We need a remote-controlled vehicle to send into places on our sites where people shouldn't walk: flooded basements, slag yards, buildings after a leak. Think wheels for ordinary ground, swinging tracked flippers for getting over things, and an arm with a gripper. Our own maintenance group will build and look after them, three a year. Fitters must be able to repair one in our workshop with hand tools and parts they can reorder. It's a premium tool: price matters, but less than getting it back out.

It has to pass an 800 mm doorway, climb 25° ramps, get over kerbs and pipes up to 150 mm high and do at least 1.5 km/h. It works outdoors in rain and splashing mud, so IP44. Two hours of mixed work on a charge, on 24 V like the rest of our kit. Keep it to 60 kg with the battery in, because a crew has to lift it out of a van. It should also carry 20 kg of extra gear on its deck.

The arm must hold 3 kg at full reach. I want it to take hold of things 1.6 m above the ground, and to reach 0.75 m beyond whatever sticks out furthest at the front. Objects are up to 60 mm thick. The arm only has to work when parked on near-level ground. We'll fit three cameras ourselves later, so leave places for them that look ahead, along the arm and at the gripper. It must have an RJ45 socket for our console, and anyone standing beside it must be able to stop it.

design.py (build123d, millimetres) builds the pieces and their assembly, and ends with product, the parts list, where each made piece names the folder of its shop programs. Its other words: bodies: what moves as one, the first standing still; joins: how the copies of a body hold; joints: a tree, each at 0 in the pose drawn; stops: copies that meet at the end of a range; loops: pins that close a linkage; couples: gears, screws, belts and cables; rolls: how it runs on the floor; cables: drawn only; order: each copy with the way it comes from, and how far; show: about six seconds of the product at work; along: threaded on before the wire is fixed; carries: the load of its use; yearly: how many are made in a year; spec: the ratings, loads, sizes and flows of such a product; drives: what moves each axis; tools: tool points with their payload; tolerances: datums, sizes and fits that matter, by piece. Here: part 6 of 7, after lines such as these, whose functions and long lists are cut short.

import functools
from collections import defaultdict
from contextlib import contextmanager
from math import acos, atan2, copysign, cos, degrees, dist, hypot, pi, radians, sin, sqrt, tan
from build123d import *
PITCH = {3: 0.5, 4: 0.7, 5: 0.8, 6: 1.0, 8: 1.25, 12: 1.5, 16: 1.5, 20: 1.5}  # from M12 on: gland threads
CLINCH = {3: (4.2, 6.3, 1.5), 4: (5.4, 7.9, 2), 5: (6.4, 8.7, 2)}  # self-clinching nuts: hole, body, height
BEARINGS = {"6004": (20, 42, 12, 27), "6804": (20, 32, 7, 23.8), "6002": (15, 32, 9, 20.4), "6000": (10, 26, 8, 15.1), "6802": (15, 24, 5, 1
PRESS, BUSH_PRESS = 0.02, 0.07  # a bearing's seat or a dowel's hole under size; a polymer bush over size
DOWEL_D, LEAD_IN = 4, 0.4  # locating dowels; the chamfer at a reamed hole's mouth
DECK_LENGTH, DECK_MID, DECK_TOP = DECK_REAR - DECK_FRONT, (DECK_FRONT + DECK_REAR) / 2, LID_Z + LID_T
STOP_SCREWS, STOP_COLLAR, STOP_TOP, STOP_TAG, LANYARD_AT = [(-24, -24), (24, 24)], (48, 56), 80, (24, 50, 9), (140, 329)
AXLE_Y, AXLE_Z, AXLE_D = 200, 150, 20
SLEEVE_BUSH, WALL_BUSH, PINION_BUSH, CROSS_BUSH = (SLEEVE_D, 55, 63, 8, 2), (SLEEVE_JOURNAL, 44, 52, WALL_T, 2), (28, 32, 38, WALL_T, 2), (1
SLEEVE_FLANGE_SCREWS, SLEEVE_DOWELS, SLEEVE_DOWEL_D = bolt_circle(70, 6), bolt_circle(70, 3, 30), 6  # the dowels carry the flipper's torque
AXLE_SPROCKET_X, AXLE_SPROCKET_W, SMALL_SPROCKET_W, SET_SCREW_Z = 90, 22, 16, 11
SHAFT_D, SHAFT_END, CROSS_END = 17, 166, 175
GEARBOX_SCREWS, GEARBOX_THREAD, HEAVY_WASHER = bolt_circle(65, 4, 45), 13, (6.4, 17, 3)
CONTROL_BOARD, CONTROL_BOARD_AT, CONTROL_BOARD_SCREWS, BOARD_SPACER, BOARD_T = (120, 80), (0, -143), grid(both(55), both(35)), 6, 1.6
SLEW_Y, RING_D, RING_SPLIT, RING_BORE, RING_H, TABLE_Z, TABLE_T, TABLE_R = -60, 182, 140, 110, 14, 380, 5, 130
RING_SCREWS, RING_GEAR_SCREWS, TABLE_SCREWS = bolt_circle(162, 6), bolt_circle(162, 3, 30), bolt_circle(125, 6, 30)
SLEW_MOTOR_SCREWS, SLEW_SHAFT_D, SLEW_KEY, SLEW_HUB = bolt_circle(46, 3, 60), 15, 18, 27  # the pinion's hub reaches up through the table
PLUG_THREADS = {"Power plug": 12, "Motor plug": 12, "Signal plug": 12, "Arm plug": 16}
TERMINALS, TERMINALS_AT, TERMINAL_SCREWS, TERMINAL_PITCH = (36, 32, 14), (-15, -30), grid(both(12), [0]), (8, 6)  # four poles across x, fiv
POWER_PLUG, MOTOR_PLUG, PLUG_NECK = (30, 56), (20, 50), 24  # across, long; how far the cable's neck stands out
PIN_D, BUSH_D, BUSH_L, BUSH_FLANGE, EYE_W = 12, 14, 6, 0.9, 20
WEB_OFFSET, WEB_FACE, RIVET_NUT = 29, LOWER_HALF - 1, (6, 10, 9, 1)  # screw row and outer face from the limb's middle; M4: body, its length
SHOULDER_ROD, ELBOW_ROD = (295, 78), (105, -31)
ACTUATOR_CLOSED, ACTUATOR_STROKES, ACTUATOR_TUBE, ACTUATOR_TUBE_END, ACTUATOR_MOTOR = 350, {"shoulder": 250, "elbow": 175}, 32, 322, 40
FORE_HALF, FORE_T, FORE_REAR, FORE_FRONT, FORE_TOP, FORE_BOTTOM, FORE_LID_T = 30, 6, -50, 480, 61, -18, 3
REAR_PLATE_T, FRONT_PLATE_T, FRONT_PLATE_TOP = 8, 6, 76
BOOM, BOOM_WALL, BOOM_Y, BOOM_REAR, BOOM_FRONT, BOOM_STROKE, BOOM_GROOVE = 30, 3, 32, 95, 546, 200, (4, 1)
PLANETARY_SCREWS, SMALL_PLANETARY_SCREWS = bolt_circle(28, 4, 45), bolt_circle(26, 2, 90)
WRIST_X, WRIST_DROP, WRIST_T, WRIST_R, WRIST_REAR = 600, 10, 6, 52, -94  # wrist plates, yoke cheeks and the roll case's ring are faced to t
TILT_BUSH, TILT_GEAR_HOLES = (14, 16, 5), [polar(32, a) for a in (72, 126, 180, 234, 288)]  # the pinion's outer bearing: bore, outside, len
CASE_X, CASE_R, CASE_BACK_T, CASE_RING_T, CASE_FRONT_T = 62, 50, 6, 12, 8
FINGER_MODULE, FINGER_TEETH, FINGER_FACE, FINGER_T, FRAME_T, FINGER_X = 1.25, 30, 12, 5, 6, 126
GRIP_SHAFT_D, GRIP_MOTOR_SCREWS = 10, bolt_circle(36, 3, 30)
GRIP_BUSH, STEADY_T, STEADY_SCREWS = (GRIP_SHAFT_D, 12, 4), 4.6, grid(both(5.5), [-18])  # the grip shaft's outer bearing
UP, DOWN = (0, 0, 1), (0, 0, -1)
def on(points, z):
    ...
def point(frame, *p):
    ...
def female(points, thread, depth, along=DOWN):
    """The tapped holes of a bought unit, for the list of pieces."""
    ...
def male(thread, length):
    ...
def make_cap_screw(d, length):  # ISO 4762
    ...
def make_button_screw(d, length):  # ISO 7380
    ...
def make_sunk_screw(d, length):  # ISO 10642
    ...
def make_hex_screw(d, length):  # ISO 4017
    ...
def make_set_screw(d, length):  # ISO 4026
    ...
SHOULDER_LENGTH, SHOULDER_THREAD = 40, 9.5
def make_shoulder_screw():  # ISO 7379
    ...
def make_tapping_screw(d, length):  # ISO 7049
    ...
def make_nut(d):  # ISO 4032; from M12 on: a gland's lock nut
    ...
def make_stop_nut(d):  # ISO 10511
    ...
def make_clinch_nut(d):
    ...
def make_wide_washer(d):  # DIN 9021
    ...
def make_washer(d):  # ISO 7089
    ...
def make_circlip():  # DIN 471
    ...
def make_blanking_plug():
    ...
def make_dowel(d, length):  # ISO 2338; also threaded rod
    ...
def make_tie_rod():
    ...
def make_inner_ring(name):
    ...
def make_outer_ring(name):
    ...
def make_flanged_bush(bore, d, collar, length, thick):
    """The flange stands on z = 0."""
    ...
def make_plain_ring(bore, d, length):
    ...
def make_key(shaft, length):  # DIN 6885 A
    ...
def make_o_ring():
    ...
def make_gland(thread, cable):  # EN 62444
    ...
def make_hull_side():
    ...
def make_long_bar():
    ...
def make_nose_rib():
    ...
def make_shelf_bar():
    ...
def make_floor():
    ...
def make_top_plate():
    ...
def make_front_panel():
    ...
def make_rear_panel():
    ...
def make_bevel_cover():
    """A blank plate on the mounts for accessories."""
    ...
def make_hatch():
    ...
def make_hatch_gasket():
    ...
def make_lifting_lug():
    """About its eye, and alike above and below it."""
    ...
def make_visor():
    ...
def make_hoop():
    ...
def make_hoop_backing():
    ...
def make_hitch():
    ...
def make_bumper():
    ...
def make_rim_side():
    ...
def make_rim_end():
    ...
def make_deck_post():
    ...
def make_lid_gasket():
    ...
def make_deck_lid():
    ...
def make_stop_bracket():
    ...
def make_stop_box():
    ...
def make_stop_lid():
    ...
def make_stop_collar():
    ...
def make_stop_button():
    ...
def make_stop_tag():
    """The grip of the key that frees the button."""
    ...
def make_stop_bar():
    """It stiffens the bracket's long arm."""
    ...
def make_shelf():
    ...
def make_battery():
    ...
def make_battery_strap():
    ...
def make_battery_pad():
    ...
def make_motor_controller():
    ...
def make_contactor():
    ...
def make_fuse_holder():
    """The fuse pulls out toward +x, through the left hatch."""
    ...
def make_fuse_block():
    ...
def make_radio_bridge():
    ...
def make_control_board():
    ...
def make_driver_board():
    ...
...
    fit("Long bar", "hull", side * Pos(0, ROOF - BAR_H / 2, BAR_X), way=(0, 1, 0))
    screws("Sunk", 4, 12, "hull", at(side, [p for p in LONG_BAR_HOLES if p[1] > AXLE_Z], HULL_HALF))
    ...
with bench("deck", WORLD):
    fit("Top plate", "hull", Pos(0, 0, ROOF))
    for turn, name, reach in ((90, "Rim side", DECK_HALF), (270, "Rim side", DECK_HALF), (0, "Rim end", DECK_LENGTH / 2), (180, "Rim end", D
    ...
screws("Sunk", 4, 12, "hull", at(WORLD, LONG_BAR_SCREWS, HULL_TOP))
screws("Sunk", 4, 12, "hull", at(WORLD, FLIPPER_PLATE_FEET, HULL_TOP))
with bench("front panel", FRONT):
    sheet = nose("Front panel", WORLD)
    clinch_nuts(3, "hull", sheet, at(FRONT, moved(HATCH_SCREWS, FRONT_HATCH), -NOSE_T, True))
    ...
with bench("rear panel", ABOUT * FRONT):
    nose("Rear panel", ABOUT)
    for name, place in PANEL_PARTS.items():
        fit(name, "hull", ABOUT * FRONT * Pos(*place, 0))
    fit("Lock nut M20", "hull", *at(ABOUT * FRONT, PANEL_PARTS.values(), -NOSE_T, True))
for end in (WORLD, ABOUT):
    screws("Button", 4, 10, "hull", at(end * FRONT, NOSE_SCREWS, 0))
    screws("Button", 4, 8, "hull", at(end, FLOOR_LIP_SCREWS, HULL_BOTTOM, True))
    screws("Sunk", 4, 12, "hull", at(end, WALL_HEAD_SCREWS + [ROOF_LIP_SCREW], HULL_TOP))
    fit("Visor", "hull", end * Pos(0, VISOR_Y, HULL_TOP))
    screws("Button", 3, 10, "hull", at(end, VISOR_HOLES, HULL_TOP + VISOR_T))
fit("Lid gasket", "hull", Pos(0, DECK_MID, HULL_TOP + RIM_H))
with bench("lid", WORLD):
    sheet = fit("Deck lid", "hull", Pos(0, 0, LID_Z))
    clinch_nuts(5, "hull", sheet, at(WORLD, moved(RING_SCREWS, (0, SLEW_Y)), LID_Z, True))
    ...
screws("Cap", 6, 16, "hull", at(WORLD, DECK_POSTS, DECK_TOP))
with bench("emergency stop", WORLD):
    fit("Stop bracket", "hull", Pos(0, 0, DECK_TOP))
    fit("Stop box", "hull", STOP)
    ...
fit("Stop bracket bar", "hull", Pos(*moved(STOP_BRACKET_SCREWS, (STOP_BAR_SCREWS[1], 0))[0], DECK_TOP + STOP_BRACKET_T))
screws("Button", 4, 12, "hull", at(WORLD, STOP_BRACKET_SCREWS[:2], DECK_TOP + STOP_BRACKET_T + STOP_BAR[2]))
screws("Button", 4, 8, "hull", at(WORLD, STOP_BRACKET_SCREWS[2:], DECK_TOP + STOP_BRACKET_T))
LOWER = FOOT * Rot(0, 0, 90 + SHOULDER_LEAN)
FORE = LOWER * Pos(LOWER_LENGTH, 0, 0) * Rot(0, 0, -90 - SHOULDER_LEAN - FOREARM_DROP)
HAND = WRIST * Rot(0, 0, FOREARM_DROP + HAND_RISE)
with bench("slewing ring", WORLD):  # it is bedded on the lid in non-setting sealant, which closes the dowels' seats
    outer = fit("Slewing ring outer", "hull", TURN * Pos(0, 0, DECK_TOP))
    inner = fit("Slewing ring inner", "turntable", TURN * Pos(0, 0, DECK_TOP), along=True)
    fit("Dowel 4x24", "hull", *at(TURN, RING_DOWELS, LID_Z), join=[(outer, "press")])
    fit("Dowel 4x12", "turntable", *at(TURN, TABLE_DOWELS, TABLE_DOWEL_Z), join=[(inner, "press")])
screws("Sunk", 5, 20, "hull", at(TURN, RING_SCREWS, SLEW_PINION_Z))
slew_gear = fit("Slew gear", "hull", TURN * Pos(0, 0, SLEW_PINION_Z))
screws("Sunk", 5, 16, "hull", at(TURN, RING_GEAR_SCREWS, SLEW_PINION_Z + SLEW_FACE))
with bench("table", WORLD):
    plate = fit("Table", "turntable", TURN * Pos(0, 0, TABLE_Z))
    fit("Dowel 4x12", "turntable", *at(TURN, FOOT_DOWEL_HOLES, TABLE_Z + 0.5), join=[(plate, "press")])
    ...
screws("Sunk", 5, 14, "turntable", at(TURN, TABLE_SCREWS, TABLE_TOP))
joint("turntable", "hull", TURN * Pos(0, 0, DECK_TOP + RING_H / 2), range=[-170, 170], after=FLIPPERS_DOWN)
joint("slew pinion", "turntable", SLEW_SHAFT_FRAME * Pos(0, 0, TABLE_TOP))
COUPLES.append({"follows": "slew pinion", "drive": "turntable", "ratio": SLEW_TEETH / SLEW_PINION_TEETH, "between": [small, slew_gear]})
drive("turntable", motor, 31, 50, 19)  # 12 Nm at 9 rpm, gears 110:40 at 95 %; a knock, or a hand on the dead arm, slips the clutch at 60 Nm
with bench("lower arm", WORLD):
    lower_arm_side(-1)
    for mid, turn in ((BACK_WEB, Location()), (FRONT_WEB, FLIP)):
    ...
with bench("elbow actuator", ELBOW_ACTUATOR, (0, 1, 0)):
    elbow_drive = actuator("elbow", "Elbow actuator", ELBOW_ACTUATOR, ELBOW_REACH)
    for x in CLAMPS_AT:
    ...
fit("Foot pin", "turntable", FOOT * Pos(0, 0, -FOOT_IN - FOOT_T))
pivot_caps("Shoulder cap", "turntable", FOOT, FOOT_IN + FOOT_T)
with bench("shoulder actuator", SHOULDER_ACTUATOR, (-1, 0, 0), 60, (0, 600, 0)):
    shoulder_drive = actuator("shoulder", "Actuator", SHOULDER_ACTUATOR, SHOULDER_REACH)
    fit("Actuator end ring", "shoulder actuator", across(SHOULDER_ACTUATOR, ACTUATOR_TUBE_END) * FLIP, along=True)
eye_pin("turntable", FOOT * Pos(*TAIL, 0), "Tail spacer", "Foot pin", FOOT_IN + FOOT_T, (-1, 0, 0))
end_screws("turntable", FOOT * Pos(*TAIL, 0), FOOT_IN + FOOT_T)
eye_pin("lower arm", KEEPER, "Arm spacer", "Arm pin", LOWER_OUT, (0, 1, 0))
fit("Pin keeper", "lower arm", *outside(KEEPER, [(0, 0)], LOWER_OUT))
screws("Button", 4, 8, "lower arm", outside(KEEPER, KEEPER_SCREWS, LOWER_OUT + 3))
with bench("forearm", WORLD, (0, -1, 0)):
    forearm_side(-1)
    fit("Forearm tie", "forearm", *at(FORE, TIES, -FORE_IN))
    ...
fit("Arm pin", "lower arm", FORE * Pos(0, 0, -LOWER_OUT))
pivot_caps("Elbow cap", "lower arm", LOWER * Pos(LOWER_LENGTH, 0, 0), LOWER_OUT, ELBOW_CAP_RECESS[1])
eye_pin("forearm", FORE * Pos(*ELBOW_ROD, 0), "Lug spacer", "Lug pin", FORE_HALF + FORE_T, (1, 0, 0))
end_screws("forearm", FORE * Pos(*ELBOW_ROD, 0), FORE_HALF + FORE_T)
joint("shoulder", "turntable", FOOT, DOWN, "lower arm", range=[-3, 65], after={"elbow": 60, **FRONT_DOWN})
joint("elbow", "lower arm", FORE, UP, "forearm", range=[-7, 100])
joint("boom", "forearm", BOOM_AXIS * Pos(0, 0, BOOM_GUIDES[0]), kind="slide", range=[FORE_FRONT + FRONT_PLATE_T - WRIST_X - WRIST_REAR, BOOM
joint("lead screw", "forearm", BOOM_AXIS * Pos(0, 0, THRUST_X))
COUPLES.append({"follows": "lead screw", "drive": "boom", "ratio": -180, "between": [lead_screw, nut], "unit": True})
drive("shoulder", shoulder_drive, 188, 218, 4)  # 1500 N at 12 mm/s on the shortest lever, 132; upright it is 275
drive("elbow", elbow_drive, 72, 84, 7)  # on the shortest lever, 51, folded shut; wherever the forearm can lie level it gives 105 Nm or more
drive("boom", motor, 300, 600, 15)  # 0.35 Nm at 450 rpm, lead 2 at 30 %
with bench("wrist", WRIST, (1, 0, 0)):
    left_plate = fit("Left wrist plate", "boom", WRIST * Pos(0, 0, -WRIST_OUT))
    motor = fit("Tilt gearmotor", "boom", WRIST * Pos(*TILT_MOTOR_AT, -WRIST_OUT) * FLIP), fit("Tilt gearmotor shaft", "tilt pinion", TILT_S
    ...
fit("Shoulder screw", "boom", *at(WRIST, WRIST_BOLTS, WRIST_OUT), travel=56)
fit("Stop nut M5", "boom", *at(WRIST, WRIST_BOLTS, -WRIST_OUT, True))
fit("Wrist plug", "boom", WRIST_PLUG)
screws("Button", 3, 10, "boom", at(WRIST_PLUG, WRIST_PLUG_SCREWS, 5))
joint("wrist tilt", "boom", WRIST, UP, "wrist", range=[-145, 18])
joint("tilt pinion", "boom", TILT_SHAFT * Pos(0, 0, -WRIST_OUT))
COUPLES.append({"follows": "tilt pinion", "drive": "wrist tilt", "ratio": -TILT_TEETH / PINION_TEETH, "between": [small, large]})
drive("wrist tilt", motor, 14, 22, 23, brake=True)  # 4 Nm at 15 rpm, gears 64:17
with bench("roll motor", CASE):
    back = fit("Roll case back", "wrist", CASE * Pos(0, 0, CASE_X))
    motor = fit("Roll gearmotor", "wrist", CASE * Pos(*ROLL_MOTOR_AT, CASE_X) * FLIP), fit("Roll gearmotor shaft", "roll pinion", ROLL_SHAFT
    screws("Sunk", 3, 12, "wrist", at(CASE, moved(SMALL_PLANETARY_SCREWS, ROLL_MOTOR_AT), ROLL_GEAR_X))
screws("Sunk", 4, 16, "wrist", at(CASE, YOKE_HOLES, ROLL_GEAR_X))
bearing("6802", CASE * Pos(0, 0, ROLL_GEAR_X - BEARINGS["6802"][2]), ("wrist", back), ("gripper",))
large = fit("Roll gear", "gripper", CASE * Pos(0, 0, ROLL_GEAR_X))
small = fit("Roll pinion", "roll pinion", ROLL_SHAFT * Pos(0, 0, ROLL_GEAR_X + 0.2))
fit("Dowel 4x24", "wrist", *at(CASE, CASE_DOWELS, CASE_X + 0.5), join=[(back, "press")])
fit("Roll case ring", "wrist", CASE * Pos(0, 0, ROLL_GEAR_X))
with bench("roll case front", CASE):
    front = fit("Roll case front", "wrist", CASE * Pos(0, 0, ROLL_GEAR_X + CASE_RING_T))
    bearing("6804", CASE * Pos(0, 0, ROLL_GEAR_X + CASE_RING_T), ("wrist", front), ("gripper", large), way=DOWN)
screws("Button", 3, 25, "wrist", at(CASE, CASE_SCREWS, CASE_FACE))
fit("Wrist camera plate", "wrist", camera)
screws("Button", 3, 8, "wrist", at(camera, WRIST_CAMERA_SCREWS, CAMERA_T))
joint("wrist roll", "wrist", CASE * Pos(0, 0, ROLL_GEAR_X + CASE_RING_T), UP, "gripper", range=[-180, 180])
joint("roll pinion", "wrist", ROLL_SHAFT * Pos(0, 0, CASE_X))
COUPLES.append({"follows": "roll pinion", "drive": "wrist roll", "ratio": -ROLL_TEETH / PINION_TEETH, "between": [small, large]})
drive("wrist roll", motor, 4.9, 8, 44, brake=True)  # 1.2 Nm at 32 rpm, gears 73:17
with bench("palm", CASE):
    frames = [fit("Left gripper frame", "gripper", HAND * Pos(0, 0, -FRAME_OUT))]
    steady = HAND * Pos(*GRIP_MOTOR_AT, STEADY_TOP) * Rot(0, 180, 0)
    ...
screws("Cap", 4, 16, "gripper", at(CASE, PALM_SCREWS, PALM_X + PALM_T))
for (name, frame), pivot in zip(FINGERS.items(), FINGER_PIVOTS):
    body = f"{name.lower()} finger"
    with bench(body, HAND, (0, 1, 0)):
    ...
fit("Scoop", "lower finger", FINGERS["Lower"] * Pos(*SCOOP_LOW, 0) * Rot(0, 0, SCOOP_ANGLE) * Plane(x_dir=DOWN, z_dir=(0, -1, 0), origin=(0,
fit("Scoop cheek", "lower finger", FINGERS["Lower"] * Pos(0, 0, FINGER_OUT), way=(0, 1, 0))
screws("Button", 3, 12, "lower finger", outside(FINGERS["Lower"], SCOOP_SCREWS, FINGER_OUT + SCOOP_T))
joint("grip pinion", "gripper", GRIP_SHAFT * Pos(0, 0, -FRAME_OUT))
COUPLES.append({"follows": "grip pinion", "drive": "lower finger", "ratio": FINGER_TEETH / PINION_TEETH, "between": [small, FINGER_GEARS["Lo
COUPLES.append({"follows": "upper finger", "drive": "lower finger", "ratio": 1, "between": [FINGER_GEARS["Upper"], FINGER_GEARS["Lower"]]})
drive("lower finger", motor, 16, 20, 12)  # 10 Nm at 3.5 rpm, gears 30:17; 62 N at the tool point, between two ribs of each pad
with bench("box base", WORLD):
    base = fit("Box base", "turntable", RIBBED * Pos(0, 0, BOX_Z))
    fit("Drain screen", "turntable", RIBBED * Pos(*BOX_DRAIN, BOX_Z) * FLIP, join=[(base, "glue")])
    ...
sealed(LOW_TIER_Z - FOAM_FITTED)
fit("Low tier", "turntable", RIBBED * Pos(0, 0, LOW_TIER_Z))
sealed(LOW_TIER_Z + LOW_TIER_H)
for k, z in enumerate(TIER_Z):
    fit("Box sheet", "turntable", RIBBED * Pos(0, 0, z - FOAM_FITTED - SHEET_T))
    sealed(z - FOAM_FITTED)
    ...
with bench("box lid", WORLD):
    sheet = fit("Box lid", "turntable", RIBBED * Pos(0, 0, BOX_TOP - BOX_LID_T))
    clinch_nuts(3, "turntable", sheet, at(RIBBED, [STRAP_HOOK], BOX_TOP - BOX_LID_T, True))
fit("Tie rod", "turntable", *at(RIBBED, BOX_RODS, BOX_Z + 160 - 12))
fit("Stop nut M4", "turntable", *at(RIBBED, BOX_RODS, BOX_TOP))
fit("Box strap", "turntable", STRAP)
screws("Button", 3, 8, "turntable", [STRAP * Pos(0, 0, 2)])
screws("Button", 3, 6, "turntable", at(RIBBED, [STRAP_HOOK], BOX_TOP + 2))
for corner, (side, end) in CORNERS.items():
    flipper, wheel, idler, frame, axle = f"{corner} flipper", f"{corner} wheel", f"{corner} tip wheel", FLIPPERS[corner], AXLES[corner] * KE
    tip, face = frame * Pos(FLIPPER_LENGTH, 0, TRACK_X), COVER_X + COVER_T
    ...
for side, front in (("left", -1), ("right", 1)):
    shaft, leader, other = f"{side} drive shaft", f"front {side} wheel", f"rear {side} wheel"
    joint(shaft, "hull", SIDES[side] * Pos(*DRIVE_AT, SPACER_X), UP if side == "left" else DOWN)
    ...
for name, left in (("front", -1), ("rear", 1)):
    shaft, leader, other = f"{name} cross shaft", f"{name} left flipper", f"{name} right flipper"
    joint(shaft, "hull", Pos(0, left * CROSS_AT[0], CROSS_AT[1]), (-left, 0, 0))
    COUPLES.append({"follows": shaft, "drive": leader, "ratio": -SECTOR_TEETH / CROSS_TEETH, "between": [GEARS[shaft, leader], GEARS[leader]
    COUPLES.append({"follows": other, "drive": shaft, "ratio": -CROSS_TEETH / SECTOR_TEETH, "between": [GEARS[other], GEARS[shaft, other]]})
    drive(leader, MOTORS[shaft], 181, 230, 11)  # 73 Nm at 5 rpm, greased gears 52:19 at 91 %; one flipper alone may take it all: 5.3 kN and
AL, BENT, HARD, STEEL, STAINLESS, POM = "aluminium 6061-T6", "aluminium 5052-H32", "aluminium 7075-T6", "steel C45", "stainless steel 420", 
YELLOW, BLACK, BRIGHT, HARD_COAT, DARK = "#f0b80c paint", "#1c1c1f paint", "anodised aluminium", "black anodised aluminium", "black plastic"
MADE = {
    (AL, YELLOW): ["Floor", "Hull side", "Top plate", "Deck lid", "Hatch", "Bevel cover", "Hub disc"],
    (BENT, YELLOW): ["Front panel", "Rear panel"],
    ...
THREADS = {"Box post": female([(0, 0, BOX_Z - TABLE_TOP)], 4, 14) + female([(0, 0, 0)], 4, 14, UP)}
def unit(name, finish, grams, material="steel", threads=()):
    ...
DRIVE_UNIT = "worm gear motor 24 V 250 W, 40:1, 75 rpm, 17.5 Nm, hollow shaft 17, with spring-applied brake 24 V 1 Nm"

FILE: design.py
# the flipper unit weighs 3.3 kg: the worm box with its output 2.3, the motor with its planetary stages 0.7, and clutch, potentiometer and switches 0.3
FLIPPER_UNIT = "self-locking worm gear motor 24 V 100 W, 5 rpm, 73 Nm: a 42 mm motor with planetary stages 30:1 on one worm stage 40:1, 44 centres, hollow shaft 17, with slip clutch at 100 Nm, multi-turn potentiometer and limit switches"
SLEW_UNIT = "self-locking worm gear motor 24 V 30 W, 9 rpm, 12 Nm, shaft 15, with slip clutch at 22 Nm, and on its output a multi-turn potentiometer and geared limit switches"
ACTUATOR_UNITS = {name: f"linear actuator 24 V 60 W, 1500 N, {ACTUATOR_CLOSED} closed, stroke {stroke}, 12 mm/s, IP65, with limit switches and potentiometer" for name, stroke in ACTUATOR_STROKES.items()}
BOOM_UNIT = "planetary gear motor 24 V 25 W, 14:1, 450 rpm, 0.35 Nm, with multi-turn absolute encoder (SSI, no battery)"
TILT_UNIT = "planetary gear motor 24 V 15 W, 400:1, 15 rpm, 4 Nm, with multi-turn absolute encoder (SSI, no battery) and holding brake"
ROLL_UNIT = "planetary gear motor 24 V 8 W, 189:1, 32 rpm, 1.2 Nm, with multi-turn absolute encoder (SSI, no battery) and holding brake"
GRIP_UNIT = "self-locking worm gear motor 24 V 12 W, 3.5 rpm, 10 Nm, shaft 10, with potentiometer and limit switches"
SLIP_RING_UNIT = "capsule slip ring 22 with flange and keyed plug, 24 V, two rings of 15 A and two of 2 A"
WHEEL_UNIT, TRACK_UNIT = "pneumatic wheel 4.00-4, 300 x 100, keyed hub 20", "stainless roller chain ISO 606 085, 110 links, with plastic cleats 40 wide"
STOP_UNIT, RING_UNIT, SCREW_UNIT = "emergency stop switch with key release in a box, IP65, 24 V 6 A, two closed contacts", "slewing ring bearing 110 x 182, aluminium", "lead screw Tr10x2, one end turned to 8, with flanged bronze nut"
SPROCKET_SCREW = female([(0, 14, SET_SCREW_Z)], 4, 5.5, (0, -1, 0))
BOUGHT = {
    "Drive gearmotor": unit(DRIVE_UNIT, "dark grey paint", 2670, "aluminium", female(on(GEARBOX_SCREWS, DRIVE_WIDTH), 6, GEARBOX_THREAD)),
    "Drive gearmotor output": unit(DRIVE_UNIT, "steel", 180),
    "Flipper gearmotor": unit(FLIPPER_UNIT, "dark grey paint", 3090, "aluminium", female(on(GEARBOX_SCREWS, 0), 6, GEARBOX_THREAD, UP)),
    "Flipper gearmotor output": unit(FLIPPER_UNIT, "steel", 210),
    "Slew gearmotor": unit(SLEW_UNIT, "#8d9094 paint", 870, "aluminium", female(on(SLEW_MOTOR_SCREWS, 0), 5, 8, UP)),
    "Slew gearmotor shaft": unit(SLEW_UNIT, "steel", 45, threads=female([(0, 0, -SLEW_SHAFT)], 6, 10, UP)),
    "Actuator": unit(ACTUATOR_UNITS["shoulder"], BRIGHT, 947, "aluminium"),
    "Actuator end ring": unit(ACTUATOR_UNITS["shoulder"], DARK, 3, "PA6"),
    "Actuator rod": unit(ACTUATOR_UNITS["shoulder"], "stainless steel", 200, "aluminium"),
    "Elbow actuator": unit(ACTUATOR_UNITS["elbow"], BRIGHT, 950, "aluminium"),
    "Elbow actuator rod": unit(ACTUATOR_UNITS["elbow"], "stainless steel", 200, "aluminium"),
    "Boom gearmotor": unit(BOOM_UNIT, "black paint", 315, threads=female(on(PLANETARY_SCREWS, 0), 3, 7, UP)),
    "Boom gearmotor shaft": unit(BOOM_UNIT, "steel", 12),
    "Tilt gearmotor": unit(TILT_UNIT, "black paint", 415, threads=female(on(PLANETARY_SCREWS, 0), 3, 7, UP)),
    "Tilt gearmotor shaft": unit(TILT_UNIT, "steel", 15),
    "Roll gearmotor": unit(ROLL_UNIT, "black paint", 245, threads=female(on(SMALL_PLANETARY_SCREWS, 0), 3, 7, UP)),
    "Roll gearmotor shaft": unit(ROLL_UNIT, "steel", 6),
    "Grip gearmotor": unit(GRIP_UNIT, "dark grey paint", 340, "aluminium", female(on(GRIP_MOTOR_SCREWS, 0), 3, 8, UP)),
    "Grip gearmotor shaft": unit(GRIP_UNIT, "steel", 24),
    "Lead screw": unit(SCREW_UNIT, "stainless steel", 167),
    "Lead nut": unit(SCREW_UNIT, "bronze", 30, "phosphor bronze"),
    "Slewing ring outer": unit(RING_UNIT, BLACK, 380, "aluminium", female(on(RING_GEAR_SCREWS, RING_H), 5, RING_H)),
    "Slewing ring inner": unit(RING_UNIT, BRIGHT, 440, "aluminium", female(on(TABLE_SCREWS, TABLE_Z - DECK_TOP), 5, 12)),
    "Slip ring": unit(SLIP_RING_UNIT, DARK, 25, "PA6"),
    "Slip ring rotor": unit(SLIP_RING_UNIT, DARK, 15, "PA6"),
    "Slip ring plug": unit(SLIP_RING_UNIT, DARK, 5, "PA6"),
    "Tyre": unit(WHEEL_UNIT, "#2b2b2d rubber", 950, "rubber"),
    "Wheel rim": unit(WHEEL_UNIT, "black paint", 350, "aluminium"),
    "Track chain": unit(TRACK_UNIT, "stainless steel", 640, "stainless steel 304"),
    "Track cleats": unit(TRACK_UNIT, DARK, 450, "HDPE"),
    "Drive chain": unit("roller chain ISO 606 06B-1, 64 links", "blackened steel", 246),
    "Axle sprocket": unit("hub sprocket 06B, 29 teeth, hard anodised aluminium, bore 20 with keyway", BRIGHT, 106, HARD),
    "Drive sprocket": unit("hub sprocket 06B, 13 teeth, bore 17 with keyway", "steel", 70, threads=SPROCKET_SCREW),
    "Battery": unit("LiFePO4 battery pack 24 V 17 Ah with protection board for 80 A, balancer and thermistor", "dark blue plastic", 4200, "ABS"),
    "Motor controller": unit("dual DC motor controller 24 V 2 x 25 A, serial input, 5 V feedback inputs, two brake outputs", BLACK, 110, "aluminium"),
    "Contactor": unit("contactor 24 V 80 A, coil 24 V 4 W", DARK, 130, "PA6"),
    "Main fuse": unit("MAXI blade fuse 70 A in a holder", DARK, 50, "PA6"),
    "Fuse block": unit("blade fuse block with three separate ways: 15 A, 3 A and 10 A", DARK, 45, "PA6"),
    "Radio bridge": unit("radio Ethernet bridge with serial port, 24 V 4 W", "light grey plastic", 90, "ABS"),
    "Isolator": unit("battery isolator switch 24 V 100 A, M20", "red plastic", 70, "PA6", male(20, 18)),
    "Charging socket": unit("charging socket 29 V 8 A, two poles, IP67, M20", DARK, 25, "PA6", male(20, 18)),

    "Network socket": unit("RJ45 panel socket IP67, M20", DARK, 20, "PA6", male(20, 18)),
    "Antenna": unit("puck antenna 2.4 GHz, M20", DARK, 35, "ABS", male(20, 18)),
    "Lock nut M20": unit("gland lock nut M20x1.5", "nickel", 6, "brass", female([(0, 0, 4)], 20, 4)),
    "Lock nut M16": unit("gland lock nut M16x1.5", "nickel", 3, "brass", female([(0, 0, 3)], 16, 3)),
    "Lock nut M12": unit("gland lock nut M12x1.5", "nickel", 2, "brass", female([(0, 0, 3)], 12, 3)),
    "Cable gland": unit("cable gland M12x1.5, IP68", DARK, 5, "PA6", male(12, 8)),
    "Table gland": unit("cable gland M20x1.5, IP68", DARK, 11, "PA6", male(20, 9)),
    "Stop box": unit(STOP_UNIT, DARK, 70, "PC", female(on(STOP_SCREWS, 0), 4, 11, UP)),
    "Stop box lid": unit(STOP_UNIT, "yellow plastic", 35, "PC"),
    "Stop collar": unit(STOP_UNIT, DARK, 5, "PC"),
    "Stop button": unit(STOP_UNIT, "red plastic", 35, "PC"),
    "Stop key": unit(STOP_UNIT, "white plastic", 10, "PC"),
    "Blanking plug": unit("blanking plug for a 6 hole", "black rubber", 0.3, "rubber"),
    "Cable clip": unit("P-clip for a 6 cable, hole 4.5", DARK, 1, "PA6"),
    "Power plug": unit("keyed angled plug and socket M12, L-coded, four poles, 16 A, IP67", "blue plastic", 45, "PA6", male(12, 8)),
    "Motor plug": unit("keyed angled plug and socket M12, five poles, 4 A, IP67", "light grey plastic", 25, "PA6", male(12, 8)),
    "Signal plug": unit("keyed angled plug and socket M12, seventeen poles, 1.5 A, IP67", "light grey plastic", 25, "PA6", male(12, 8)),
    "Arm plug": unit("keyed angled plug and socket M16, nineteen poles and screen, 3 A, IP67", "light grey plastic", 38, "PA6", male(16, 8)),
    "Drain screen": unit("woven stainless wire mesh, openings 0.5, wire 0.25, disc 12", "stainless steel", 0.1, "stainless steel 304"),
    "Terminal block": unit("distribution terminal block, four poles of five spring clamps, 2.5 mm2, 24 A", "light grey plastic", 22, "PA6", female(on(TERMINAL_SCREWS, 0), 3, 7, UP)),
    "Forearm plug": unit("keyed plug and socket with a mounting foot, twenty-six poles and screen, 3 A, IP67", DARK, 34, "PA6"),
    "Wrist plug": unit("keyed plug and socket in metal hoods, D-sub HD, twenty-six poles and screen, 3 A", "aluminium", 58, "zinc"),
    **{name: unit(f"flanged polymer plain bearing {bore} x {d} x {length + t}, flange {collar} x {t}", "dark grey plastic", grams, "PA6") for name, (bore, d, collar, length, t), grams in
       (("Sleeve bush", SLEEVE_BUSH, 8), ("Wall bush", WALL_BUSH, 5), ("Pinion bush", PINION_BUSH, 3), ("Cross shaft bush", CROSS_BUSH, 1.3))},
    "Circlip": {**unit("circlip DIN 471 40 x 1.75", "blackened steel", 6, "spring steel"), "flexible": True},
    "Rivet nut M4": unit("blind rivet nut M4, flat head, aluminium", "aluminium", 0.6, "aluminium", female([(0, 0, -4)], 4, RIVET_NUT[1] - 4)),
    "Pivot bush": unit("flanged polymer plain bearing 12 x 14 x 6", "dark grey plastic", 0.6, "PA6"),
    "Finger bush": unit("polymer plain bearing 6 x 8 x 12", "dark grey plastic", 0.4, "PA6"),
    "Tilt bush": unit("polymer plain bearing 14 x 16 x 5", "dark grey plastic", 0.4, "PA6"),
    "Grip bush": unit("polymer plain bearing 10 x 12 x 4", "dark grey plastic", 0.2, "PA6"),
    "Shoulder screw": unit("shoulder screw ISO 7379 6 x 40, M5", "stainless steel", 13, "stainless steel 304",
                           [{"male": True, "d": 5, "pitch": PITCH[5], "from": [0, 0, -SHOULDER_LENGTH], "to": [0, 0, -SHOULDER_LENGTH - SHOULDER_THREAD]}]),
    "Board spacer": unit("nylon spacer 3.2 x 6 x 6", "white plastic", 0.2, "PA6"),
    **{f"Key {w}x{w}x{length}": unit(f"parallel key DIN 6885 A {w}x{w}x{length}", "steel", round(w * w * length * 0.0075, 1)) for w, length in ((6, 18), (6, 100), (5, 40), (5, 50))},
    **{f"Wide washer M{d}": unit(f"washer DIN 9021 M{d}", "stainless steel", grams, "stainless steel 304") for d, grams in ((5, 1.5), (6, 2.8), (8, 6))},
    **{f"Washer M{d}": {"bought": f"ISO7089 M{d}", "finish": "stainless steel"} for d in (5, 6)},
    "Heavy washer M6": unit("washer DIN 7349 M6, 6.4 x 17 x 3", "stainless steel", 4.6, "stainless steel 304"),
    **{f"Bearing {name} {part} ring": {"bought": f"BEARING {name}"} for name in BEARINGS for part in ("inner", "outer")},
    **{f"Nut M{d}": {"bought": f"ISO4032 M{d}", "finish": "stainless steel"} for d in (3, 4, 5)},
    **{f"Stop nut M{d}": {"bought": f"ISO10511 M{d}", "finish": "stainless steel"} for d in (4, 5)},
    **{f"Clinch nut M{d}": {"bought": f"CLINCH M{d}", "finish": "stainless steel"} for d in CLINCH},
    "Sleeve O-ring": {"bought": "ORING 46x2.5", "material": "rubber NBR"},
    "Hitch pin": {"bought": "ISO2338 10x50"},
    "Finger pin": {"bought": "ISO2338 6x32"},
    "Finger dowel": {"bought": "ISO2338 4x20"},
    "Sleeve dowel": {"bought": f"ISO2338 {SLEEVE_DOWEL_D}x10"},
    **{f"Dowel {DOWEL_D}x{length}": {"bought": f"ISO2338 {DOWEL_D}x{length}"} for length in (12, 24)},
    "Tie rod": {"bought": "ROD M4x160"},
    "Board screw": {"bought": "TAPPING 2.9x9.5"},
}

if __name__ == "__main__":
    assembly = Compound(children=[
        *[place * make_floor() for place in PLACES["Floor"]],  # Floor
        *[place * make_long_bar() for place in PLACES["Long bar"]],  # Long bar
        *[place * make_hull_side() for place in PLACES["Hull side"]],  # Hull side
        *[place * make_nose_rib() for place in PLACES["Nose rib"]],  # Nose rib
        *[place * make_sleeve_housing() for place in PLACES["Sleeve housing"]],  # Sleeve housing
        *[place * make_mirrored_axle_plate() for place in PLACES["Mirrored axle plate"]],  # Mirrored axle plate
        *[place * make_flipper_sleeve() for place in PLACES["Flipper sleeve"]],  # Flipper sleeve
        *[place * make_axle() for place in PLACES["Axle"]],  # Axle
        *[place * make_axle_spacer() for place in PLACES["Axle spacer"]],  # Axle spacer
        *[place * make_flipper_sector() for place in PLACES["Flipper sector"]],  # Flipper sector
        *[place * make_mirrored_inner_wall() for place in PLACES["Mirrored inner wall"]],  # Mirrored inner wall
        *[place * make_flipper_pinion() for place in PLACES["Flipper pinion"]],  # Flipper pinion
        *[place * make_axle_plate() for place in PLACES["Axle plate"]],  # Axle plate
        *[place * make_inner_wall() for place in PLACES["Inner wall"]],  # Inner wall
        *[place * make_drive_plate() for place in PLACES["Drive plate"]],  # Drive plate
        *[place * make_chain_idler() for place in PLACES["Chain idler"]],  # Chain idler
        *[place * make_short_idler_post() for place in PLACES["Short idler post"]],  # Short idler post
        *[place * make_long_idler_post() for place in PLACES["Long idler post"]],  # Long idler post
        *[place * make_drive_shaft() for place in PLACES["Drive shaft"]],  # Drive shaft
        *[place * make_bearing_cap() for place in PLACES["Bearing cap"]],  # Bearing cap
        *[place * make_flipper_plate() for place in PLACES["Flipper motor plate"]],  # Flipper motor plate
        *[place * make_cross_shaft() for place in PLACES["Cross shaft"]],  # Cross shaft
        *[place * make_cross_cap() for place in PLACES["Cross shaft cap"]],  # Cross shaft cap
        *[place * make_shelf_bar() for place in PLACES["Shelf bar"]],  # Shelf bar
        *[place * make_shelf() for place in PLACES["Shelf"]],  # Shelf
        *[place * make_battery_pad() for place in PLACES["Battery pad"]],  # Battery pad
        *[place * make_battery_strap() for place in PLACES["Battery strap"]],  # Battery strap
        *[place * make_control_board() for place in PLACES["Control board"]],  # Control board
        *[place * make_hatch_gasket() for place in PLACES["Hatch gasket"]],  # Hatch gasket
        *[place * make_hatch() for place in PLACES["Hatch"]],  # Hatch
        *[place * make_lifting_lug() for place in PLACES["Lifting lug"]],  # Lifting lug
        *[place * make_top_plate() for place in PLACES["Top plate"]],  # Top plate
        *[place * make_rim_side() for place in PLACES["Rim side"]],  # Rim side
        *[place * make_rim_end() for place in PLACES["Rim end"]],  # Rim end
        *[place * make_deck_post() for place in PLACES["Deck post"]],  # Deck post
        *[place * make_front_panel() for place in PLACES["Front panel"]],  # Front panel
        *[place * make_bevel_cover() for place in PLACES["Bevel cover"]],  # Bevel cover
        *[place * make_hoop_backing() for place in PLACES["Hoop backing"]],  # Hoop backing
        *[place * make_hoop() for place in PLACES["Hoop"]],  # Hoop
        *[place * make_hitch() for place in PLACES["Hitch"]],  # Hitch
        *[place * make_bumper() for place in PLACES["Bumper"]],  # Bumper
        *[place * make_rear_panel() for place in PLACES["Rear panel"]],  # Rear panel
        *[place * make_visor() for place in PLACES["Visor"]],  # Visor
        *[place * make_lid_gasket() for place in PLACES["Lid gasket"]],  # Lid gasket
        *[place * make_deck_lid() for place in PLACES["Deck lid"]],  # Deck lid
        *[place * make_stop_bracket() for place in PLACES["Stop bracket"]],  # Stop bracket
        *[place * make_stop_bar() for place in PLACES["Stop bracket bar"]],  # Stop bracket bar
        *[place * make_slew_gear() for place in PLACES["Slew gear"]],  # Slew gear
        *[place * make_table() for place in PLACES["Table"]],  # Table
        *[place * make_foot_plate() for place in PLACES["Foot plate"]],  # Foot plate
        *[place * make_left_foot_plate() for place in PLACES["Left foot plate"]],  # Left foot plate
        *[place * make_foot_cover() for place in PLACES["Foot cover"]],  # Foot cover
        *[place * make_box_post() for place in PLACES["Box post"]],  # Box post
        *[place * make_slew_pinion() for place in PLACES["Slew pinion"]],  # Slew pinion
        *[place * make_gear_guard() for place in PLACES["Gear guard"]],  # Gear guard
        *[place * make_left_lower_arm_plate() for place in PLACES["Left lower arm plate"]],  # Left lower arm plate
        *[place * make_shoulder_boss() for place in PLACES["Shoulder boss"]],  # Shoulder boss
        *[place * make_arm_web() for place in PLACES["Arm web"]],  # Arm web
        *[place * make_web_cap() for place in PLACES["Web cap"]],  # Web cap
        *[place * make_lower_arm_plate() for place in PLACES["Lower arm plate"]],  # Lower arm plate
        *[place * make_tube_clamp() for place in PLACES["Tube clamp"]],  # Tube clamp
        *[place * make_chest_plate() for place in PLACES["Chest camera plate"]],  # Chest camera plate
        *[place * make_foot_pin() for place in PLACES["Foot pin"]],  # Foot pin
        *[place * make_shoulder_cap() for place in PLACES["Shoulder cap"]],  # Shoulder cap
        *[place * make_tail_spacer() for place in PLACES["Tail spacer"]],  # Tail spacer
        *[place * make_arm_spacer() for place in PLACES["Arm spacer"]],  # Arm spacer
        *[place * make_arm_pin() for place in PLACES["Arm pin"]],  # Arm pin
        *[place * make_pin_keeper() for place in PLACES["Pin keeper"]],  # Pin keeper
        *[place * make_left_forearm_plate() for place in PLACES["Left forearm plate"]],  # Left forearm plate
        *[place * make_elbow_lug() for place in PLACES["Elbow lug"]],  # Elbow lug
        *[place * make_forearm_tie() for place in PLACES["Forearm tie"]],  # Forearm tie
        *[place * make_nut_block() for place in PLACES["Nut block"]],  # Nut block
        *[place * make_boom() for place in PLACES["Boom"]],  # Boom
        *[place * make_boom_plug() for place in PLACES["Boom plug"]],  # Boom plug
        *[place * make_boom_guide() for place in PLACES["Boom guide"]],  # Boom guide
        *[place * make_gib_plug() for place in PLACES["Gib plug"]],  # Gib plug
        *[place * make_thrust_block() for place in PLACES["Thrust block"]],  # Thrust block
        *[place * make_thrust_retainer() for place in PLACES["Thrust retainer"]],  # Thrust retainer
        *[place * make_screw_coupling() for place in PLACES["Screw coupling"]],  # Screw coupling
        *[place * make_forearm_plate() for place in PLACES["Forearm plate"]],  # Forearm plate
        *[place * make_forearm_rear_plate() for place in PLACES["Forearm rear plate"]],  # Forearm rear plate
        *[place * make_forearm_front_plate() for place in PLACES["Forearm front plate"]],  # Forearm front plate
        *[place * make_forearm_lid() for place in PLACES["Forearm lid"]],  # Forearm lid
        *[place * make_mast_bracket() for place in PLACES["Mast bracket"]],  # Mast bracket
        *[place * make_mast_plate() for place in PLACES["Mast camera plate"]],  # Mast camera plate
        *[place * make_elbow_cap() for place in PLACES["Elbow cap"]],  # Elbow cap
        *[place * make_lug_spacer() for place in PLACES["Lug spacer"]],  # Lug spacer
        *[place * make_lug_pin() for place in PLACES["Lug pin"]],  # Lug pin
        *[place * make_left_wrist_plate() for place in PLACES["Left wrist plate"]],  # Left wrist plate
        *[place * make_tilt_pinion() for place in PLACES["Tilt pinion"]],  # Tilt pinion
        *[place * make_wrist_bridge() for place in PLACES["Wrist bridge"]],  # Wrist bridge
        *[place * make_tilt_gear() for place in PLACES["Tilt gear"]],  # Tilt gear
        *[place * make_yoke_cheek() for place in PLACES["Yoke cheek"]],  # Yoke cheek
        *[place * make_right_wrist_plate() for place in PLACES["Right wrist plate"]],  # Right wrist plate
        *[place * make_wrist_pin() for place in PLACES["Wrist pin"]],  # Wrist pin
        *[place * make_wrist_cap() for place in PLACES["Wrist cap"]],  # Wrist cap
        *[place * make_cable_bar() for place in PLACES["Cable bar"]],  # Cable bar
        *[place * make_roll_case_back() for place in PLACES["Roll case back"]],  # Roll case back
        *[place * make_roll_gear() for place in PLACES["Roll gear"]],  # Roll gear
        *[place * make_roll_pinion() for place in PLACES["Roll pinion"]],  # Roll pinion
        *[place * make_roll_case_ring() for place in PLACES["Roll case ring"]],  # Roll case ring
        *[place * make_roll_case_front() for place in PLACES["Roll case front"]],  # Roll case front
        *[place * make_wrist_camera_plate() for place in PLACES["Wrist camera plate"]],  # Wrist camera plate
        *[place * make_left_frame() for place in PLACES["Left gripper frame"]],  # Left gripper frame
        *[place * make_grip_steady() for place in PLACES["Grip steady"]],  # Grip steady
        *[place * make_grip_pinion() for place in PLACES["Grip pinion"]],  # Grip pinion
        *[place * make_palm() for place in PLACES["Palm"]],  # Palm
        *[place * make_right_frame() for place in PLACES["Right gripper frame"]],  # Right gripper frame
        *[place * make_finger_gear() for place in PLACES["Finger gear"]],  # Finger gear
        *[place * make_lower_cheek() for place in PLACES["Lower finger cheek"]],  # Lower finger cheek
        *[place * make_lower_core() for place in PLACES["Lower finger core"]],  # Lower finger core
        *[place * make_finger_tip() for place in PLACES["Finger tip"]],  # Finger tip
        *[place * make_jaw_pad() for place in PLACES["Jaw pad"]],  # Jaw pad
        *[place * make_upper_cheek() for place in PLACES["Upper finger cheek"]],  # Upper finger cheek
        *[place * make_upper_core() for place in PLACES["Upper finger core"]],  # Upper finger core
        *[place * make_scoop() for place in PLACES["Scoop"]],  # Scoop
        *[place * make_scoop_cheek() for place in PLACES["Scoop cheek"]],  # Scoop cheek
        *[place * make_box_base() for place in PLACES["Box base"]],  # Box base
        *[place * make_tier_gasket() for place in PLACES["Tier gasket"]],  # Tier gasket
        *[place * make_low_tier() for place in PLACES["Low tier"]],  # Low tier
        *[place * make_box_sheet() for place in PLACES["Box sheet"]],  # Box sheet
        *[place * make_board_tier() for place in PLACES["Board tier"]],  # Board tier
        *[place * make_driver_board() for place in PLACES["Driver board"]],  # Driver board
        *[place * make_box_lid() for place in PLACES["Box lid"]],  # Box lid
        *[place * make_box_strap() for place in PLACES["Box strap"]],  # Box strap
        *[place * make_flipper_spine() for place in PLACES["Flipper spine"]],  # Flipper spine
        *[place * make_track_guide() for place in PLACES["Track guide"]],  # Track guide
        *[place * make_mirrored_track_guide() for place in PLACES["Mirrored track guide"]],  # Mirrored track guide
        *[place * make_carrier_stay() for place in PLACES["Carrier stay"]],  # Carrier stay
        *[place * make_flipper_cover() for place in PLACES["Flipper cover"]],  # Flipper cover
        *[place * make_jack_lug() for place in PLACES["Jack lug"]],  # Jack lug
        *[place * make_tip_wheel() for place in PLACES["Tip wheel"]],  # Tip wheel
        *[place * make_tip_axle() for place in PLACES["Tip axle"]],  # Tip axle
        *[place * make_tip_disc() for place in PLACES["Tip disc"]],  # Tip disc
        *[place * make_carrier() for place in PLACES["Carrier"]],  # Carrier
        *[place * make_track_hub() for place in PLACES["Track hub"]],  # Track hub
        *[place * make_track_sprocket() for place in PLACES["Track sprocket"]],  # Track sprocket
        *[place * make_root_disc() for place in PLACES["Root disc"]],  # Root disc
        *[place * make_hub_disc() for place in PLACES["Hub disc"]],  # Hub disc
        *[place * make_clinch_nut(4) for place in PLACES["Clinch nut M4"]],  # Clinch nut M4
        *[place * make_clinch_nut(5) for place in PLACES["Clinch nut M5"]],  # Clinch nut M5
        *[place * make_blanking_plug() for place in PLACES["Blanking plug"]],  # Blanking plug
        *[place * make_flanged_bush(*SLEEVE_BUSH) for place in PLACES["Sleeve bush"]],  # Sleeve bush
        *[place * make_dowel(SLEEVE_DOWEL_D, 10) for place in PLACES["Sleeve dowel"]],  # Sleeve dowel
        *[place * make_o_ring() for place in PLACES["Sleeve O-ring"]],  # Sleeve O-ring
        *[place * make_outer_ring("6804") for place in PLACES["Bearing 6804 outer ring"]],  # Bearing 6804 outer ring
        *[place * make_inner_ring("6804") for place in PLACES["Bearing 6804 inner ring"]],  # Bearing 6804 inner ring
        *[place * make_outer_ring("6004") for place in PLACES["Bearing 6004 outer ring"]],  # Bearing 6004 outer ring
        *[place * make_inner_ring("6004") for place in PLACES["Bearing 6004 inner ring"]],  # Bearing 6004 inner ring
        *[place * make_key(AXLE_D, 18) for place in PLACES["Key 6x6x18"]],  # Key 6x6x18
        *[place * make_key(AXLE_D, 100) for place in PLACES["Key 6x6x100"]],  # Key 6x6x100
        *[place * make_circlip() for place in PLACES["Circlip"]],  # Circlip
        *[place * make_flanged_bush(*WALL_BUSH) for place in PLACES["Wall bush"]],  # Wall bush
        *[place * make_flanged_bush(*PINION_BUSH) for place in PLACES["Pinion bush"]],  # Pinion bush
        *[place * make_axle_sprocket() for place in PLACES["Axle sprocket"]],  # Axle sprocket
        *[place * make_wide_washer(8) for place in PLACES["Wide washer M8"]],  # Wide washer M8
        *[place * make_drive_gearmotor() for place in PLACES["Drive gearmotor"]],  # Drive gearmotor
        *[place * make_hollow_output(DRIVE_WIDTH) for place in PLACES["Drive gearmotor output"]],  # Drive gearmotor output
        *[place * make_outer_ring("6000") for place in PLACES["Bearing 6000 outer ring"]],  # Bearing 6000 outer ring
        *[place * make_inner_ring("6000") for place in PLACES["Bearing 6000 inner ring"]],  # Bearing 6000 inner ring
        *[place * make_washer(6) for place in PLACES["Washer M6"]],  # Washer M6
        *[place * make_plain_ring(*HEAVY_WASHER) for place in PLACES["Heavy washer M6"]],  # Heavy washer M6
        *[place * make_key(SHAFT_D, 40) for place in PLACES["Key 5x5x40"]],  # Key 5x5x40
        *[place * make_drive_sprocket() for place in PLACES["Drive sprocket"]],  # Drive sprocket
        *[place * make_outer_ring("6002") for place in PLACES["Bearing 6002 outer ring"]],  # Bearing 6002 outer ring
        *[place * make_inner_ring("6002") for place in PLACES["Bearing 6002 inner ring"]],  # Bearing 6002 inner ring
        *[place * make_flipper_gearmotor() for place in PLACES["Flipper gearmotor"]],  # Flipper gearmotor
        *[place * make_hollow_output(FLIPPER_WIDTH) for place in PLACES["Flipper gearmotor output"]],  # Flipper gearmotor output
        *[place * make_key(SHAFT_D, 50) for place in PLACES["Key 5x5x50"]],  # Key 5x5x50
        *[place * make_flanged_bush(*CROSS_BUSH) for place in PLACES["Cross shaft bush"]],  # Cross shaft bush
        *[place * make_drive_chain() for place in PLACES["Drive chain"]],  # Drive chain
        *[place * make_clinch_nut(3) for place in PLACES["Clinch nut M3"]],  # Clinch nut M3
        *[place * make_battery() for place in PLACES["Battery"]],  # Battery
        *[place * make_motor_controller() for place in PLACES["Motor controller"]],  # Motor controller
        *[place * make_contactor() for place in PLACES["Contactor"]],  # Contactor
        *[place * make_fuse_holder() for place in PLACES["Main fuse"]],  # Main fuse
        *[place * make_fuse_block() for place in PLACES["Fuse block"]],  # Fuse block
        *[place * make_radio_bridge() for place in PLACES["Radio bridge"]],  # Radio bridge
        *[place * make_plain_ring(3.2, 6, BOARD_SPACER) for place in PLACES["Board spacer"]],  # Board spacer
        *[place * make_dowel(10, 50) for place in PLACES["Hitch pin"]],  # Hitch pin
        *[place * make_stop_nut(4) for place in PLACES["Stop nut M4"]],  # Stop nut M4
        *[place * make_isolator() for place in PLACES["Isolator"]],  # Isolator
        *[place * make_panel_socket() for place in PLACES["Charging socket"]],  # Charging socket

        *[place * make_panel_socket() for place in PLACES["Network socket"]],  # Network socket
        *[place * make_antenna() for place in PLACES["Antenna"]],  # Antenna
        *[place * make_nut(20) for place in PLACES["Lock nut M20"]],  # Lock nut M20
        *[place * make_gland(12, 5) for place in PLACES["Cable gland"]],  # Cable gland
        *[place * make_nut(12) for place in PLACES["Lock nut M12"]],  # Lock nut M12
        *[place * make_dowel(DOWEL_D, 24) for place in PLACES["Dowel 4x24"]],  # Dowel 4x24
        *[place * make_slip_ring() for place in PLACES["Slip ring"]],  # Slip ring
        *[place * make_slip_ring_rotor() for place in PLACES["Slip ring rotor"]],  # Slip ring rotor
        *[place * make_slip_ring_plug() for place in PLACES["Slip ring plug"]],  # Slip ring plug
        *[place * make_stop_box() for place in PLACES["Stop box"]],  # Stop box
        *[place * make_stop_lid() for place in PLACES["Stop box lid"]],  # Stop box lid
        *[place * make_stop_collar() for place in PLACES["Stop collar"]],  # Stop collar
        *[place * make_stop_button() for place in PLACES["Stop button"]],  # Stop button
        *[place * make_stop_tag() for place in PLACES["Stop key"]],  # Stop key
        *[place * make_slewing_outer() for place in PLACES["Slewing ring outer"]],  # Slewing ring outer
        *[place * make_slewing_inner() for place in PLACES["Slewing ring inner"]],  # Slewing ring inner
        *[place * make_dowel(DOWEL_D, 12) for place in PLACES["Dowel 4x12"]],  # Dowel 4x12
        *[place * make_gland(20, 9) for place in PLACES["Table gland"]],  # Table gland
        *[place * make_cable_clip() for place in PLACES["Cable clip"]],  # Cable clip
        *[place * make_slew_motor() for place in PLACES["Slew gearmotor"]],  # Slew gearmotor
        *[place * make_motor_shaft(SLEW_SHAFT_D, SLEW_SHAFT, 0, 6, 0, SLEW_KEY) for place in PLACES["Slew gearmotor shaft"]],  # Slew gearmotor shaft
        *[place * make_wide_washer(6) for place in PLACES["Wide washer M6"]],  # Wide washer M6
        *[place * make_flanged_bush(PIN_D, BUSH_D, 20, BUSH_L, BUSH_FLANGE) for place in PLACES["Pivot bush"]],  # Pivot bush
        *[place * make_rivet_nut() for place in PLACES["Rivet nut M4"]],  # Rivet nut M4
        *[place * make_actuator_case() for place in PLACES["Elbow actuator"]],  # Elbow actuator
        *[place * make_actuator_rod() for place in PLACES["Elbow actuator rod"]],  # Elbow actuator rod
        *[place * make_actuator_case() for place in PLACES["Actuator"]],  # Actuator
        *[place * make_actuator_rod() for place in PLACES["Actuator rod"]],  # Actuator rod
        *[place * make_plain_ring(ACTUATOR_TUBE, ACTUATOR_TUBE + 3, 14) for place in PLACES["Actuator end ring"]],  # Actuator end ring
        *[place * make_wide_washer(5) for place in PLACES["Wide washer M5"]],  # Wide washer M5
        *[place * make_lead_nut() for place in PLACES["Lead nut"]],  # Lead nut
        *[place * make_lead_screw() for place in PLACES["Lead screw"]],  # Lead screw
        *[place * make_outer_ring("608") for place in PLACES["Bearing 608 outer ring"]],  # Bearing 608 outer ring
        *[place * make_inner_ring("608") for place in PLACES["Bearing 608 inner ring"]],  # Bearing 608 inner ring
        *[place * make_planetary_motor(78) for place in PLACES["Boom gearmotor"]],  # Boom gearmotor
        *[place * make_boom_motor_shaft() for place in PLACES["Boom gearmotor shaft"]],  # Boom gearmotor shaft
        *[place * make_nut(5) for place in PLACES["Nut M5"]],  # Nut M5
        *[place * make_nut(3) for place in PLACES["Nut M3"]],  # Nut M3
        *[place * make_forearm_plug() for place in PLACES["Forearm plug"]],  # Forearm plug
        *[place * make_planetary_motor(92) for place in PLACES["Tilt gearmotor"]],  # Tilt gearmotor
        *[place * make_motor_shaft(8, BOOM) for place in PLACES["Tilt gearmotor shaft"]],  # Tilt gearmotor shaft
        *[place * make_plain_ring(TILT_BUSH[0], TILT_BUSH[1] + BUSH_PRESS, TILT_BUSH[2]) for place in PLACES["Tilt bush"]],  # Tilt bush
        *[place * make_shoulder_screw() for place in PLACES["Shoulder screw"]],  # Shoulder screw
        *[place * make_stop_nut(5) for place in PLACES["Stop nut M5"]],  # Stop nut M5
        *[place * make_wrist_plug() for place in PLACES["Wrist plug"]],  # Wrist plug
        *[place * make_roll_motor() for place in PLACES["Roll gearmotor"]],  # Roll gearmotor
        *[place * make_motor_shaft(6, CASE_BACK_T + CASE_RING_T - 1) for place in PLACES["Roll gearmotor shaft"]],  # Roll gearmotor shaft
        *[place * make_outer_ring("6802") for place in PLACES["Bearing 6802 outer ring"]],  # Bearing 6802 outer ring
        *[place * make_inner_ring("6802") for place in PLACES["Bearing 6802 inner ring"]],  # Bearing 6802 inner ring
        *[place * make_plain_ring(GRIP_BUSH[0] + PRESS, GRIP_BUSH[1] + BUSH_PRESS, GRIP_BUSH[2]) for place in PLACES["Grip bush"]],  # Grip bush
        *[place * make_grip_motor() for place in PLACES["Grip gearmotor"]],  # Grip gearmotor
        *[place * make_motor_shaft(GRIP_SHAFT_D, GRIP_SHAFT_LENGTH, FRAME_T + 0.2, 0, STEADY_T) for place in PLACES["Grip gearmotor shaft"]],  # Grip gearmotor shaft
        *[place * make_plain_ring(6.05, 8 + BUSH_PRESS, FINGER_FACE) for place in PLACES["Finger bush"]],  # Finger bush
        *[place * make_dowel(4, 20) for place in PLACES["Finger dowel"]],  # Finger dowel
        *[place * make_dowel(6, 32) for place in PLACES["Finger pin"]],  # Finger pin
        *[place * make_box_plug(*POWER_PLUG) for place in PLACES["Power plug"]],  # Power plug
        *[place * make_box_plug(*MOTOR_PLUG) for place in PLACES["Motor plug"]],  # Motor plug
        *[place * make_box_plug(*MOTOR_PLUG) for place in PLACES["Signal plug"]],  # Signal plug
        *[place * make_box_plug(*MOTOR_PLUG, PLUG_THREADS["Arm plug"]) for place in PLACES["Arm plug"]],  # Arm plug
        *[place * make_nut(16) for place in PLACES["Lock nut M16"]],  # Lock nut M16
        *[place * make_drain_screen() for place in PLACES["Drain screen"]],  # Drain screen
        *[place * make_terminal_block() for place in PLACES["Terminal block"]],  # Terminal block
        *[place * make_tapping_screw(2.9, 9.5) for place in PLACES["Board screw"]],  # Board screw
        *[place * make_tie_rod() for place in PLACES["Tie rod"]],  # Tie rod
        *[place * make_nut(4) for place in PLACES["Nut M4"]],  # Nut M4
        *[place * make_washer(5) for place in PLACES["Washer M5"]],  # Washer M5
        *[place * make_track_chain() for place in PLACES["Track chain"]],  # Track chain
        *[place * make_track_cleats() for place in PLACES["Track cleats"]],  # Track cleats
        *[place * make_wheel_rim() for place in PLACES["Wheel rim"]],  # Wheel rim
        *[place * make_tyre() for place in PLACES["Tyre"]],  # Tyre
        *[place * make_button_screw(3, 10) for place in PLACES["Button screw M3x10"]],  # Button screw M3x10
        *[place * make_button_screw(3, 12) for place in PLACES["Button screw M3x12"]],  # Button screw M3x12
        *[place * make_button_screw(3, 16) for place in PLACES["Button screw M3x16"]],  # Button screw M3x16
        *[place * make_button_screw(3, 25) for place in PLACES["Button screw M3x25"]],  # Button screw M3x25
        *[place * make_button_screw(3, 5) for place in PLACES["Button screw M3x5"]],  # Button screw M3x5
        *[place * make_button_screw(3, 6) for place in PLACES["Button screw M3x6"]],  # Button screw M3x6
        *[place * make_button_screw(3, 8) for place in PLACES["Button screw M3x8"]],  # Button screw M3x8
        *[place * make_button_screw(4, 10) for place in PLACES["Button screw M4x10"]],  # Button screw M4x10
        *[place * make_button_screw(4, 12) for place in PLACES["Button screw M4x12"]],  # Button screw M4x12
        *[place * make_button_screw(4, 14) for place in PLACES["Button screw M4x14"]],  # Button screw M4x14
        *[place * make_button_screw(4, 16) for place in PLACES["Button screw M4x16"]],  # Button screw M4x16
        *[place * make_button_screw(4, 40) for place in PLACES["Button screw M4x40"]],  # Button screw M4x40
        *[place * make_button_screw(4, 6) for place in PLACES["Button screw M4x6"]],  # Button screw M4x6
        *[place * make_button_screw(4, 8) for place in PLACES["Button screw M4x8"]],  # Button screw M4x8
        *[place * make_button_screw(5, 10) for place in PLACES["Button screw M5x10"]],  # Button screw M5x10
        *[place * make_button_screw(5, 12) for place in PLACES["Button screw M5x12"]],  # Button screw M5x12
        *[place * make_button_screw(5, 16) for place in PLACES["Button screw M5x16"]],  # Button screw M5x16
        *[place * make_button_screw(5, 8) for place in PLACES["Button screw M5x8"]],  # Button screw M5x8
        *[place * make_button_screw(6, 10) for place in PLACES["Button screw M6x10"]],  # Button screw M6x10
        *[place * make_button_screw(6, 14) for place in PLACES["Button screw M6x14"]],  # Button screw M6x14
        *[place * make_button_screw(8, 16) for place in PLACES["Button screw M8x16"]],  # Button screw M8x16
        *[place * make_cap_screw(3, 12) for place in PLACES["Cap screw M3x12"]],  # Cap screw M3x12
        *[place * make_cap_screw(3, 16) for place in PLACES["Cap screw M3x16"]],  # Cap screw M3x16
        *[place * make_cap_screw(4, 12) for place in PLACES["Cap screw M4x12"]],  # Cap screw M4x12
        *[place * make_cap_screw(4, 16) for place in PLACES["Cap screw M4x16"]],  # Cap screw M4x16
        *[place * make_cap_screw(5, 25) for place in PLACES["Cap screw M5x25"]],  # Cap screw M5x25
        *[place * make_cap_screw(5, 60) for place in PLACES["Cap screw M5x60"]],  # Cap screw M5x60
        *[place * make_cap_screw(6, 16) for place in PLACES["Cap screw M6x16"]],  # Cap screw M6x16
        *[place * make_cap_screw(6, 20) for place in PLACES["Cap screw M6x20"]],  # Cap screw M6x20
        *[place * make_cap_screw(8, 20) for place in PLACES["Cap screw M8x20"]],  # Cap screw M8x20
        *[place * make_hex_screw(4, 50) for place in PLACES["Hex screw M4x50"]],  # Hex screw M4x50
        *[place * make_set_screw(3, 12) for place in PLACES["Set screw M3x12"]],  # Set screw M3x12
        *[place * make_set_screw(4, 5) for place in PLACES["Set screw M4x5"]],  # Set screw M4x5
        *[place * make_set_screw(5, 14) for place in PLACES["Set screw M5x14"]],  # Set screw M5x14
        *[place * make_sunk_screw(3, 12) for place in PLACES["Sunk screw M3x12"]],  # Sunk screw M3x12
        *[place * make_sunk_screw(3, 14) for place in PLACES["Sunk screw M3x14"]],  # Sunk screw M3x14
        *[place * make_sunk_screw(3, 8) for place in PLACES["Sunk screw M3x8"]],  # Sunk screw M3x8
        *[place * make_sunk_screw(4, 12) for place in PLACES["Sunk screw M4x12"]],  # Sunk screw M4x12
        *[place * make_sunk_screw(4, 14) for place in PLACES["Sunk screw M4x14"]],  # Sunk screw M4x14
        *[place * make_sunk_screw(4, 16) for place in PLACES["Sunk screw M4x16"]],  # Sunk screw M4x16
        *[place * make_sunk_screw(5, 12) for place in PLACES["Sunk screw M5x12"]],  # Sunk screw M5x12
        *[place * make_sunk_screw(5, 14) for place in PLACES["Sunk screw M5x14"]],  # Sunk screw M5x14
        *[place * make_sunk_screw(5, 16) for place in PLACES["Sunk screw M5x16"]],  # Sunk screw M5x16
        *[place * make_sunk_screw(5, 20) for place in PLACES["Sunk screw M5x20"]],  # Sunk screw M5x20
    ])

product = {
    "name": "On wheels and tracked flippers",
    "yearly": 3,
    "pieces": {
        **{name: {"folder": name.lower().replace(" ", "_"), "material": material, "finish": finish, **({"threads": THREADS[name]} if name in THREADS else {})}
           for (material, finish), names in MADE.items() for name in names},
        **BOUGHT,
        **STANDARD,
    },
    "bodies": BODIES,
    # Screws without a stop nut go in with thread locker, and the hull's laps, bars and ribs are bedded in non-setting sealant; neither is listed
    "joins": JOINS,
    "joints": JOINTS,
    "loops": [
        {"between": ["shoulder rod", "lower arm"], "at": point(LOWER, *SHOULDER_ROD, 0), "axis": [1, 0, 0]},
        {"between": ["elbow rod", "forearm"], "at": point(FORE, *ELBOW_ROD, 0), "axis": [1, 0, 0]},
    ],
    "stops": [
        {"joint": "boom", "at": BOOM_STROKE, "between": [nut_block, guides[0]]},
        {"joint": "boom", "at": FORE_FRONT + FRONT_PLATE_T - WRIST_X - WRIST_REAR, "between": [left_plate, front_plate]},
    ],
    "couples": COUPLES,
    "drives": DRIVES,
    "tools": [{"on": "Finger tip-1", "at": point(HAND, FINGER_X + 130, 0, 0), "payload_kg": 3}],
    "carries": [{"on": ["Deck lid-1"], "newtons": 200}],
    # These are screwed together before their dowel holes are drilled and reamed through, and then stay a set; a hole for a sliding fit is opened out afterwards
    "tolerances": {"together": [["Flipper sleeve", "Flipper spine"], ["Finger gear", "Upper finger cheek"], ["Finger gear", "Lower finger cheek"],
                                ["Table", "Foot plate"], ["Table", "Left foot plate"]]},
    "rolls": {"along": [0, -1, 0], "wheels": [list(pair) for pair in WHEELS.items()]},
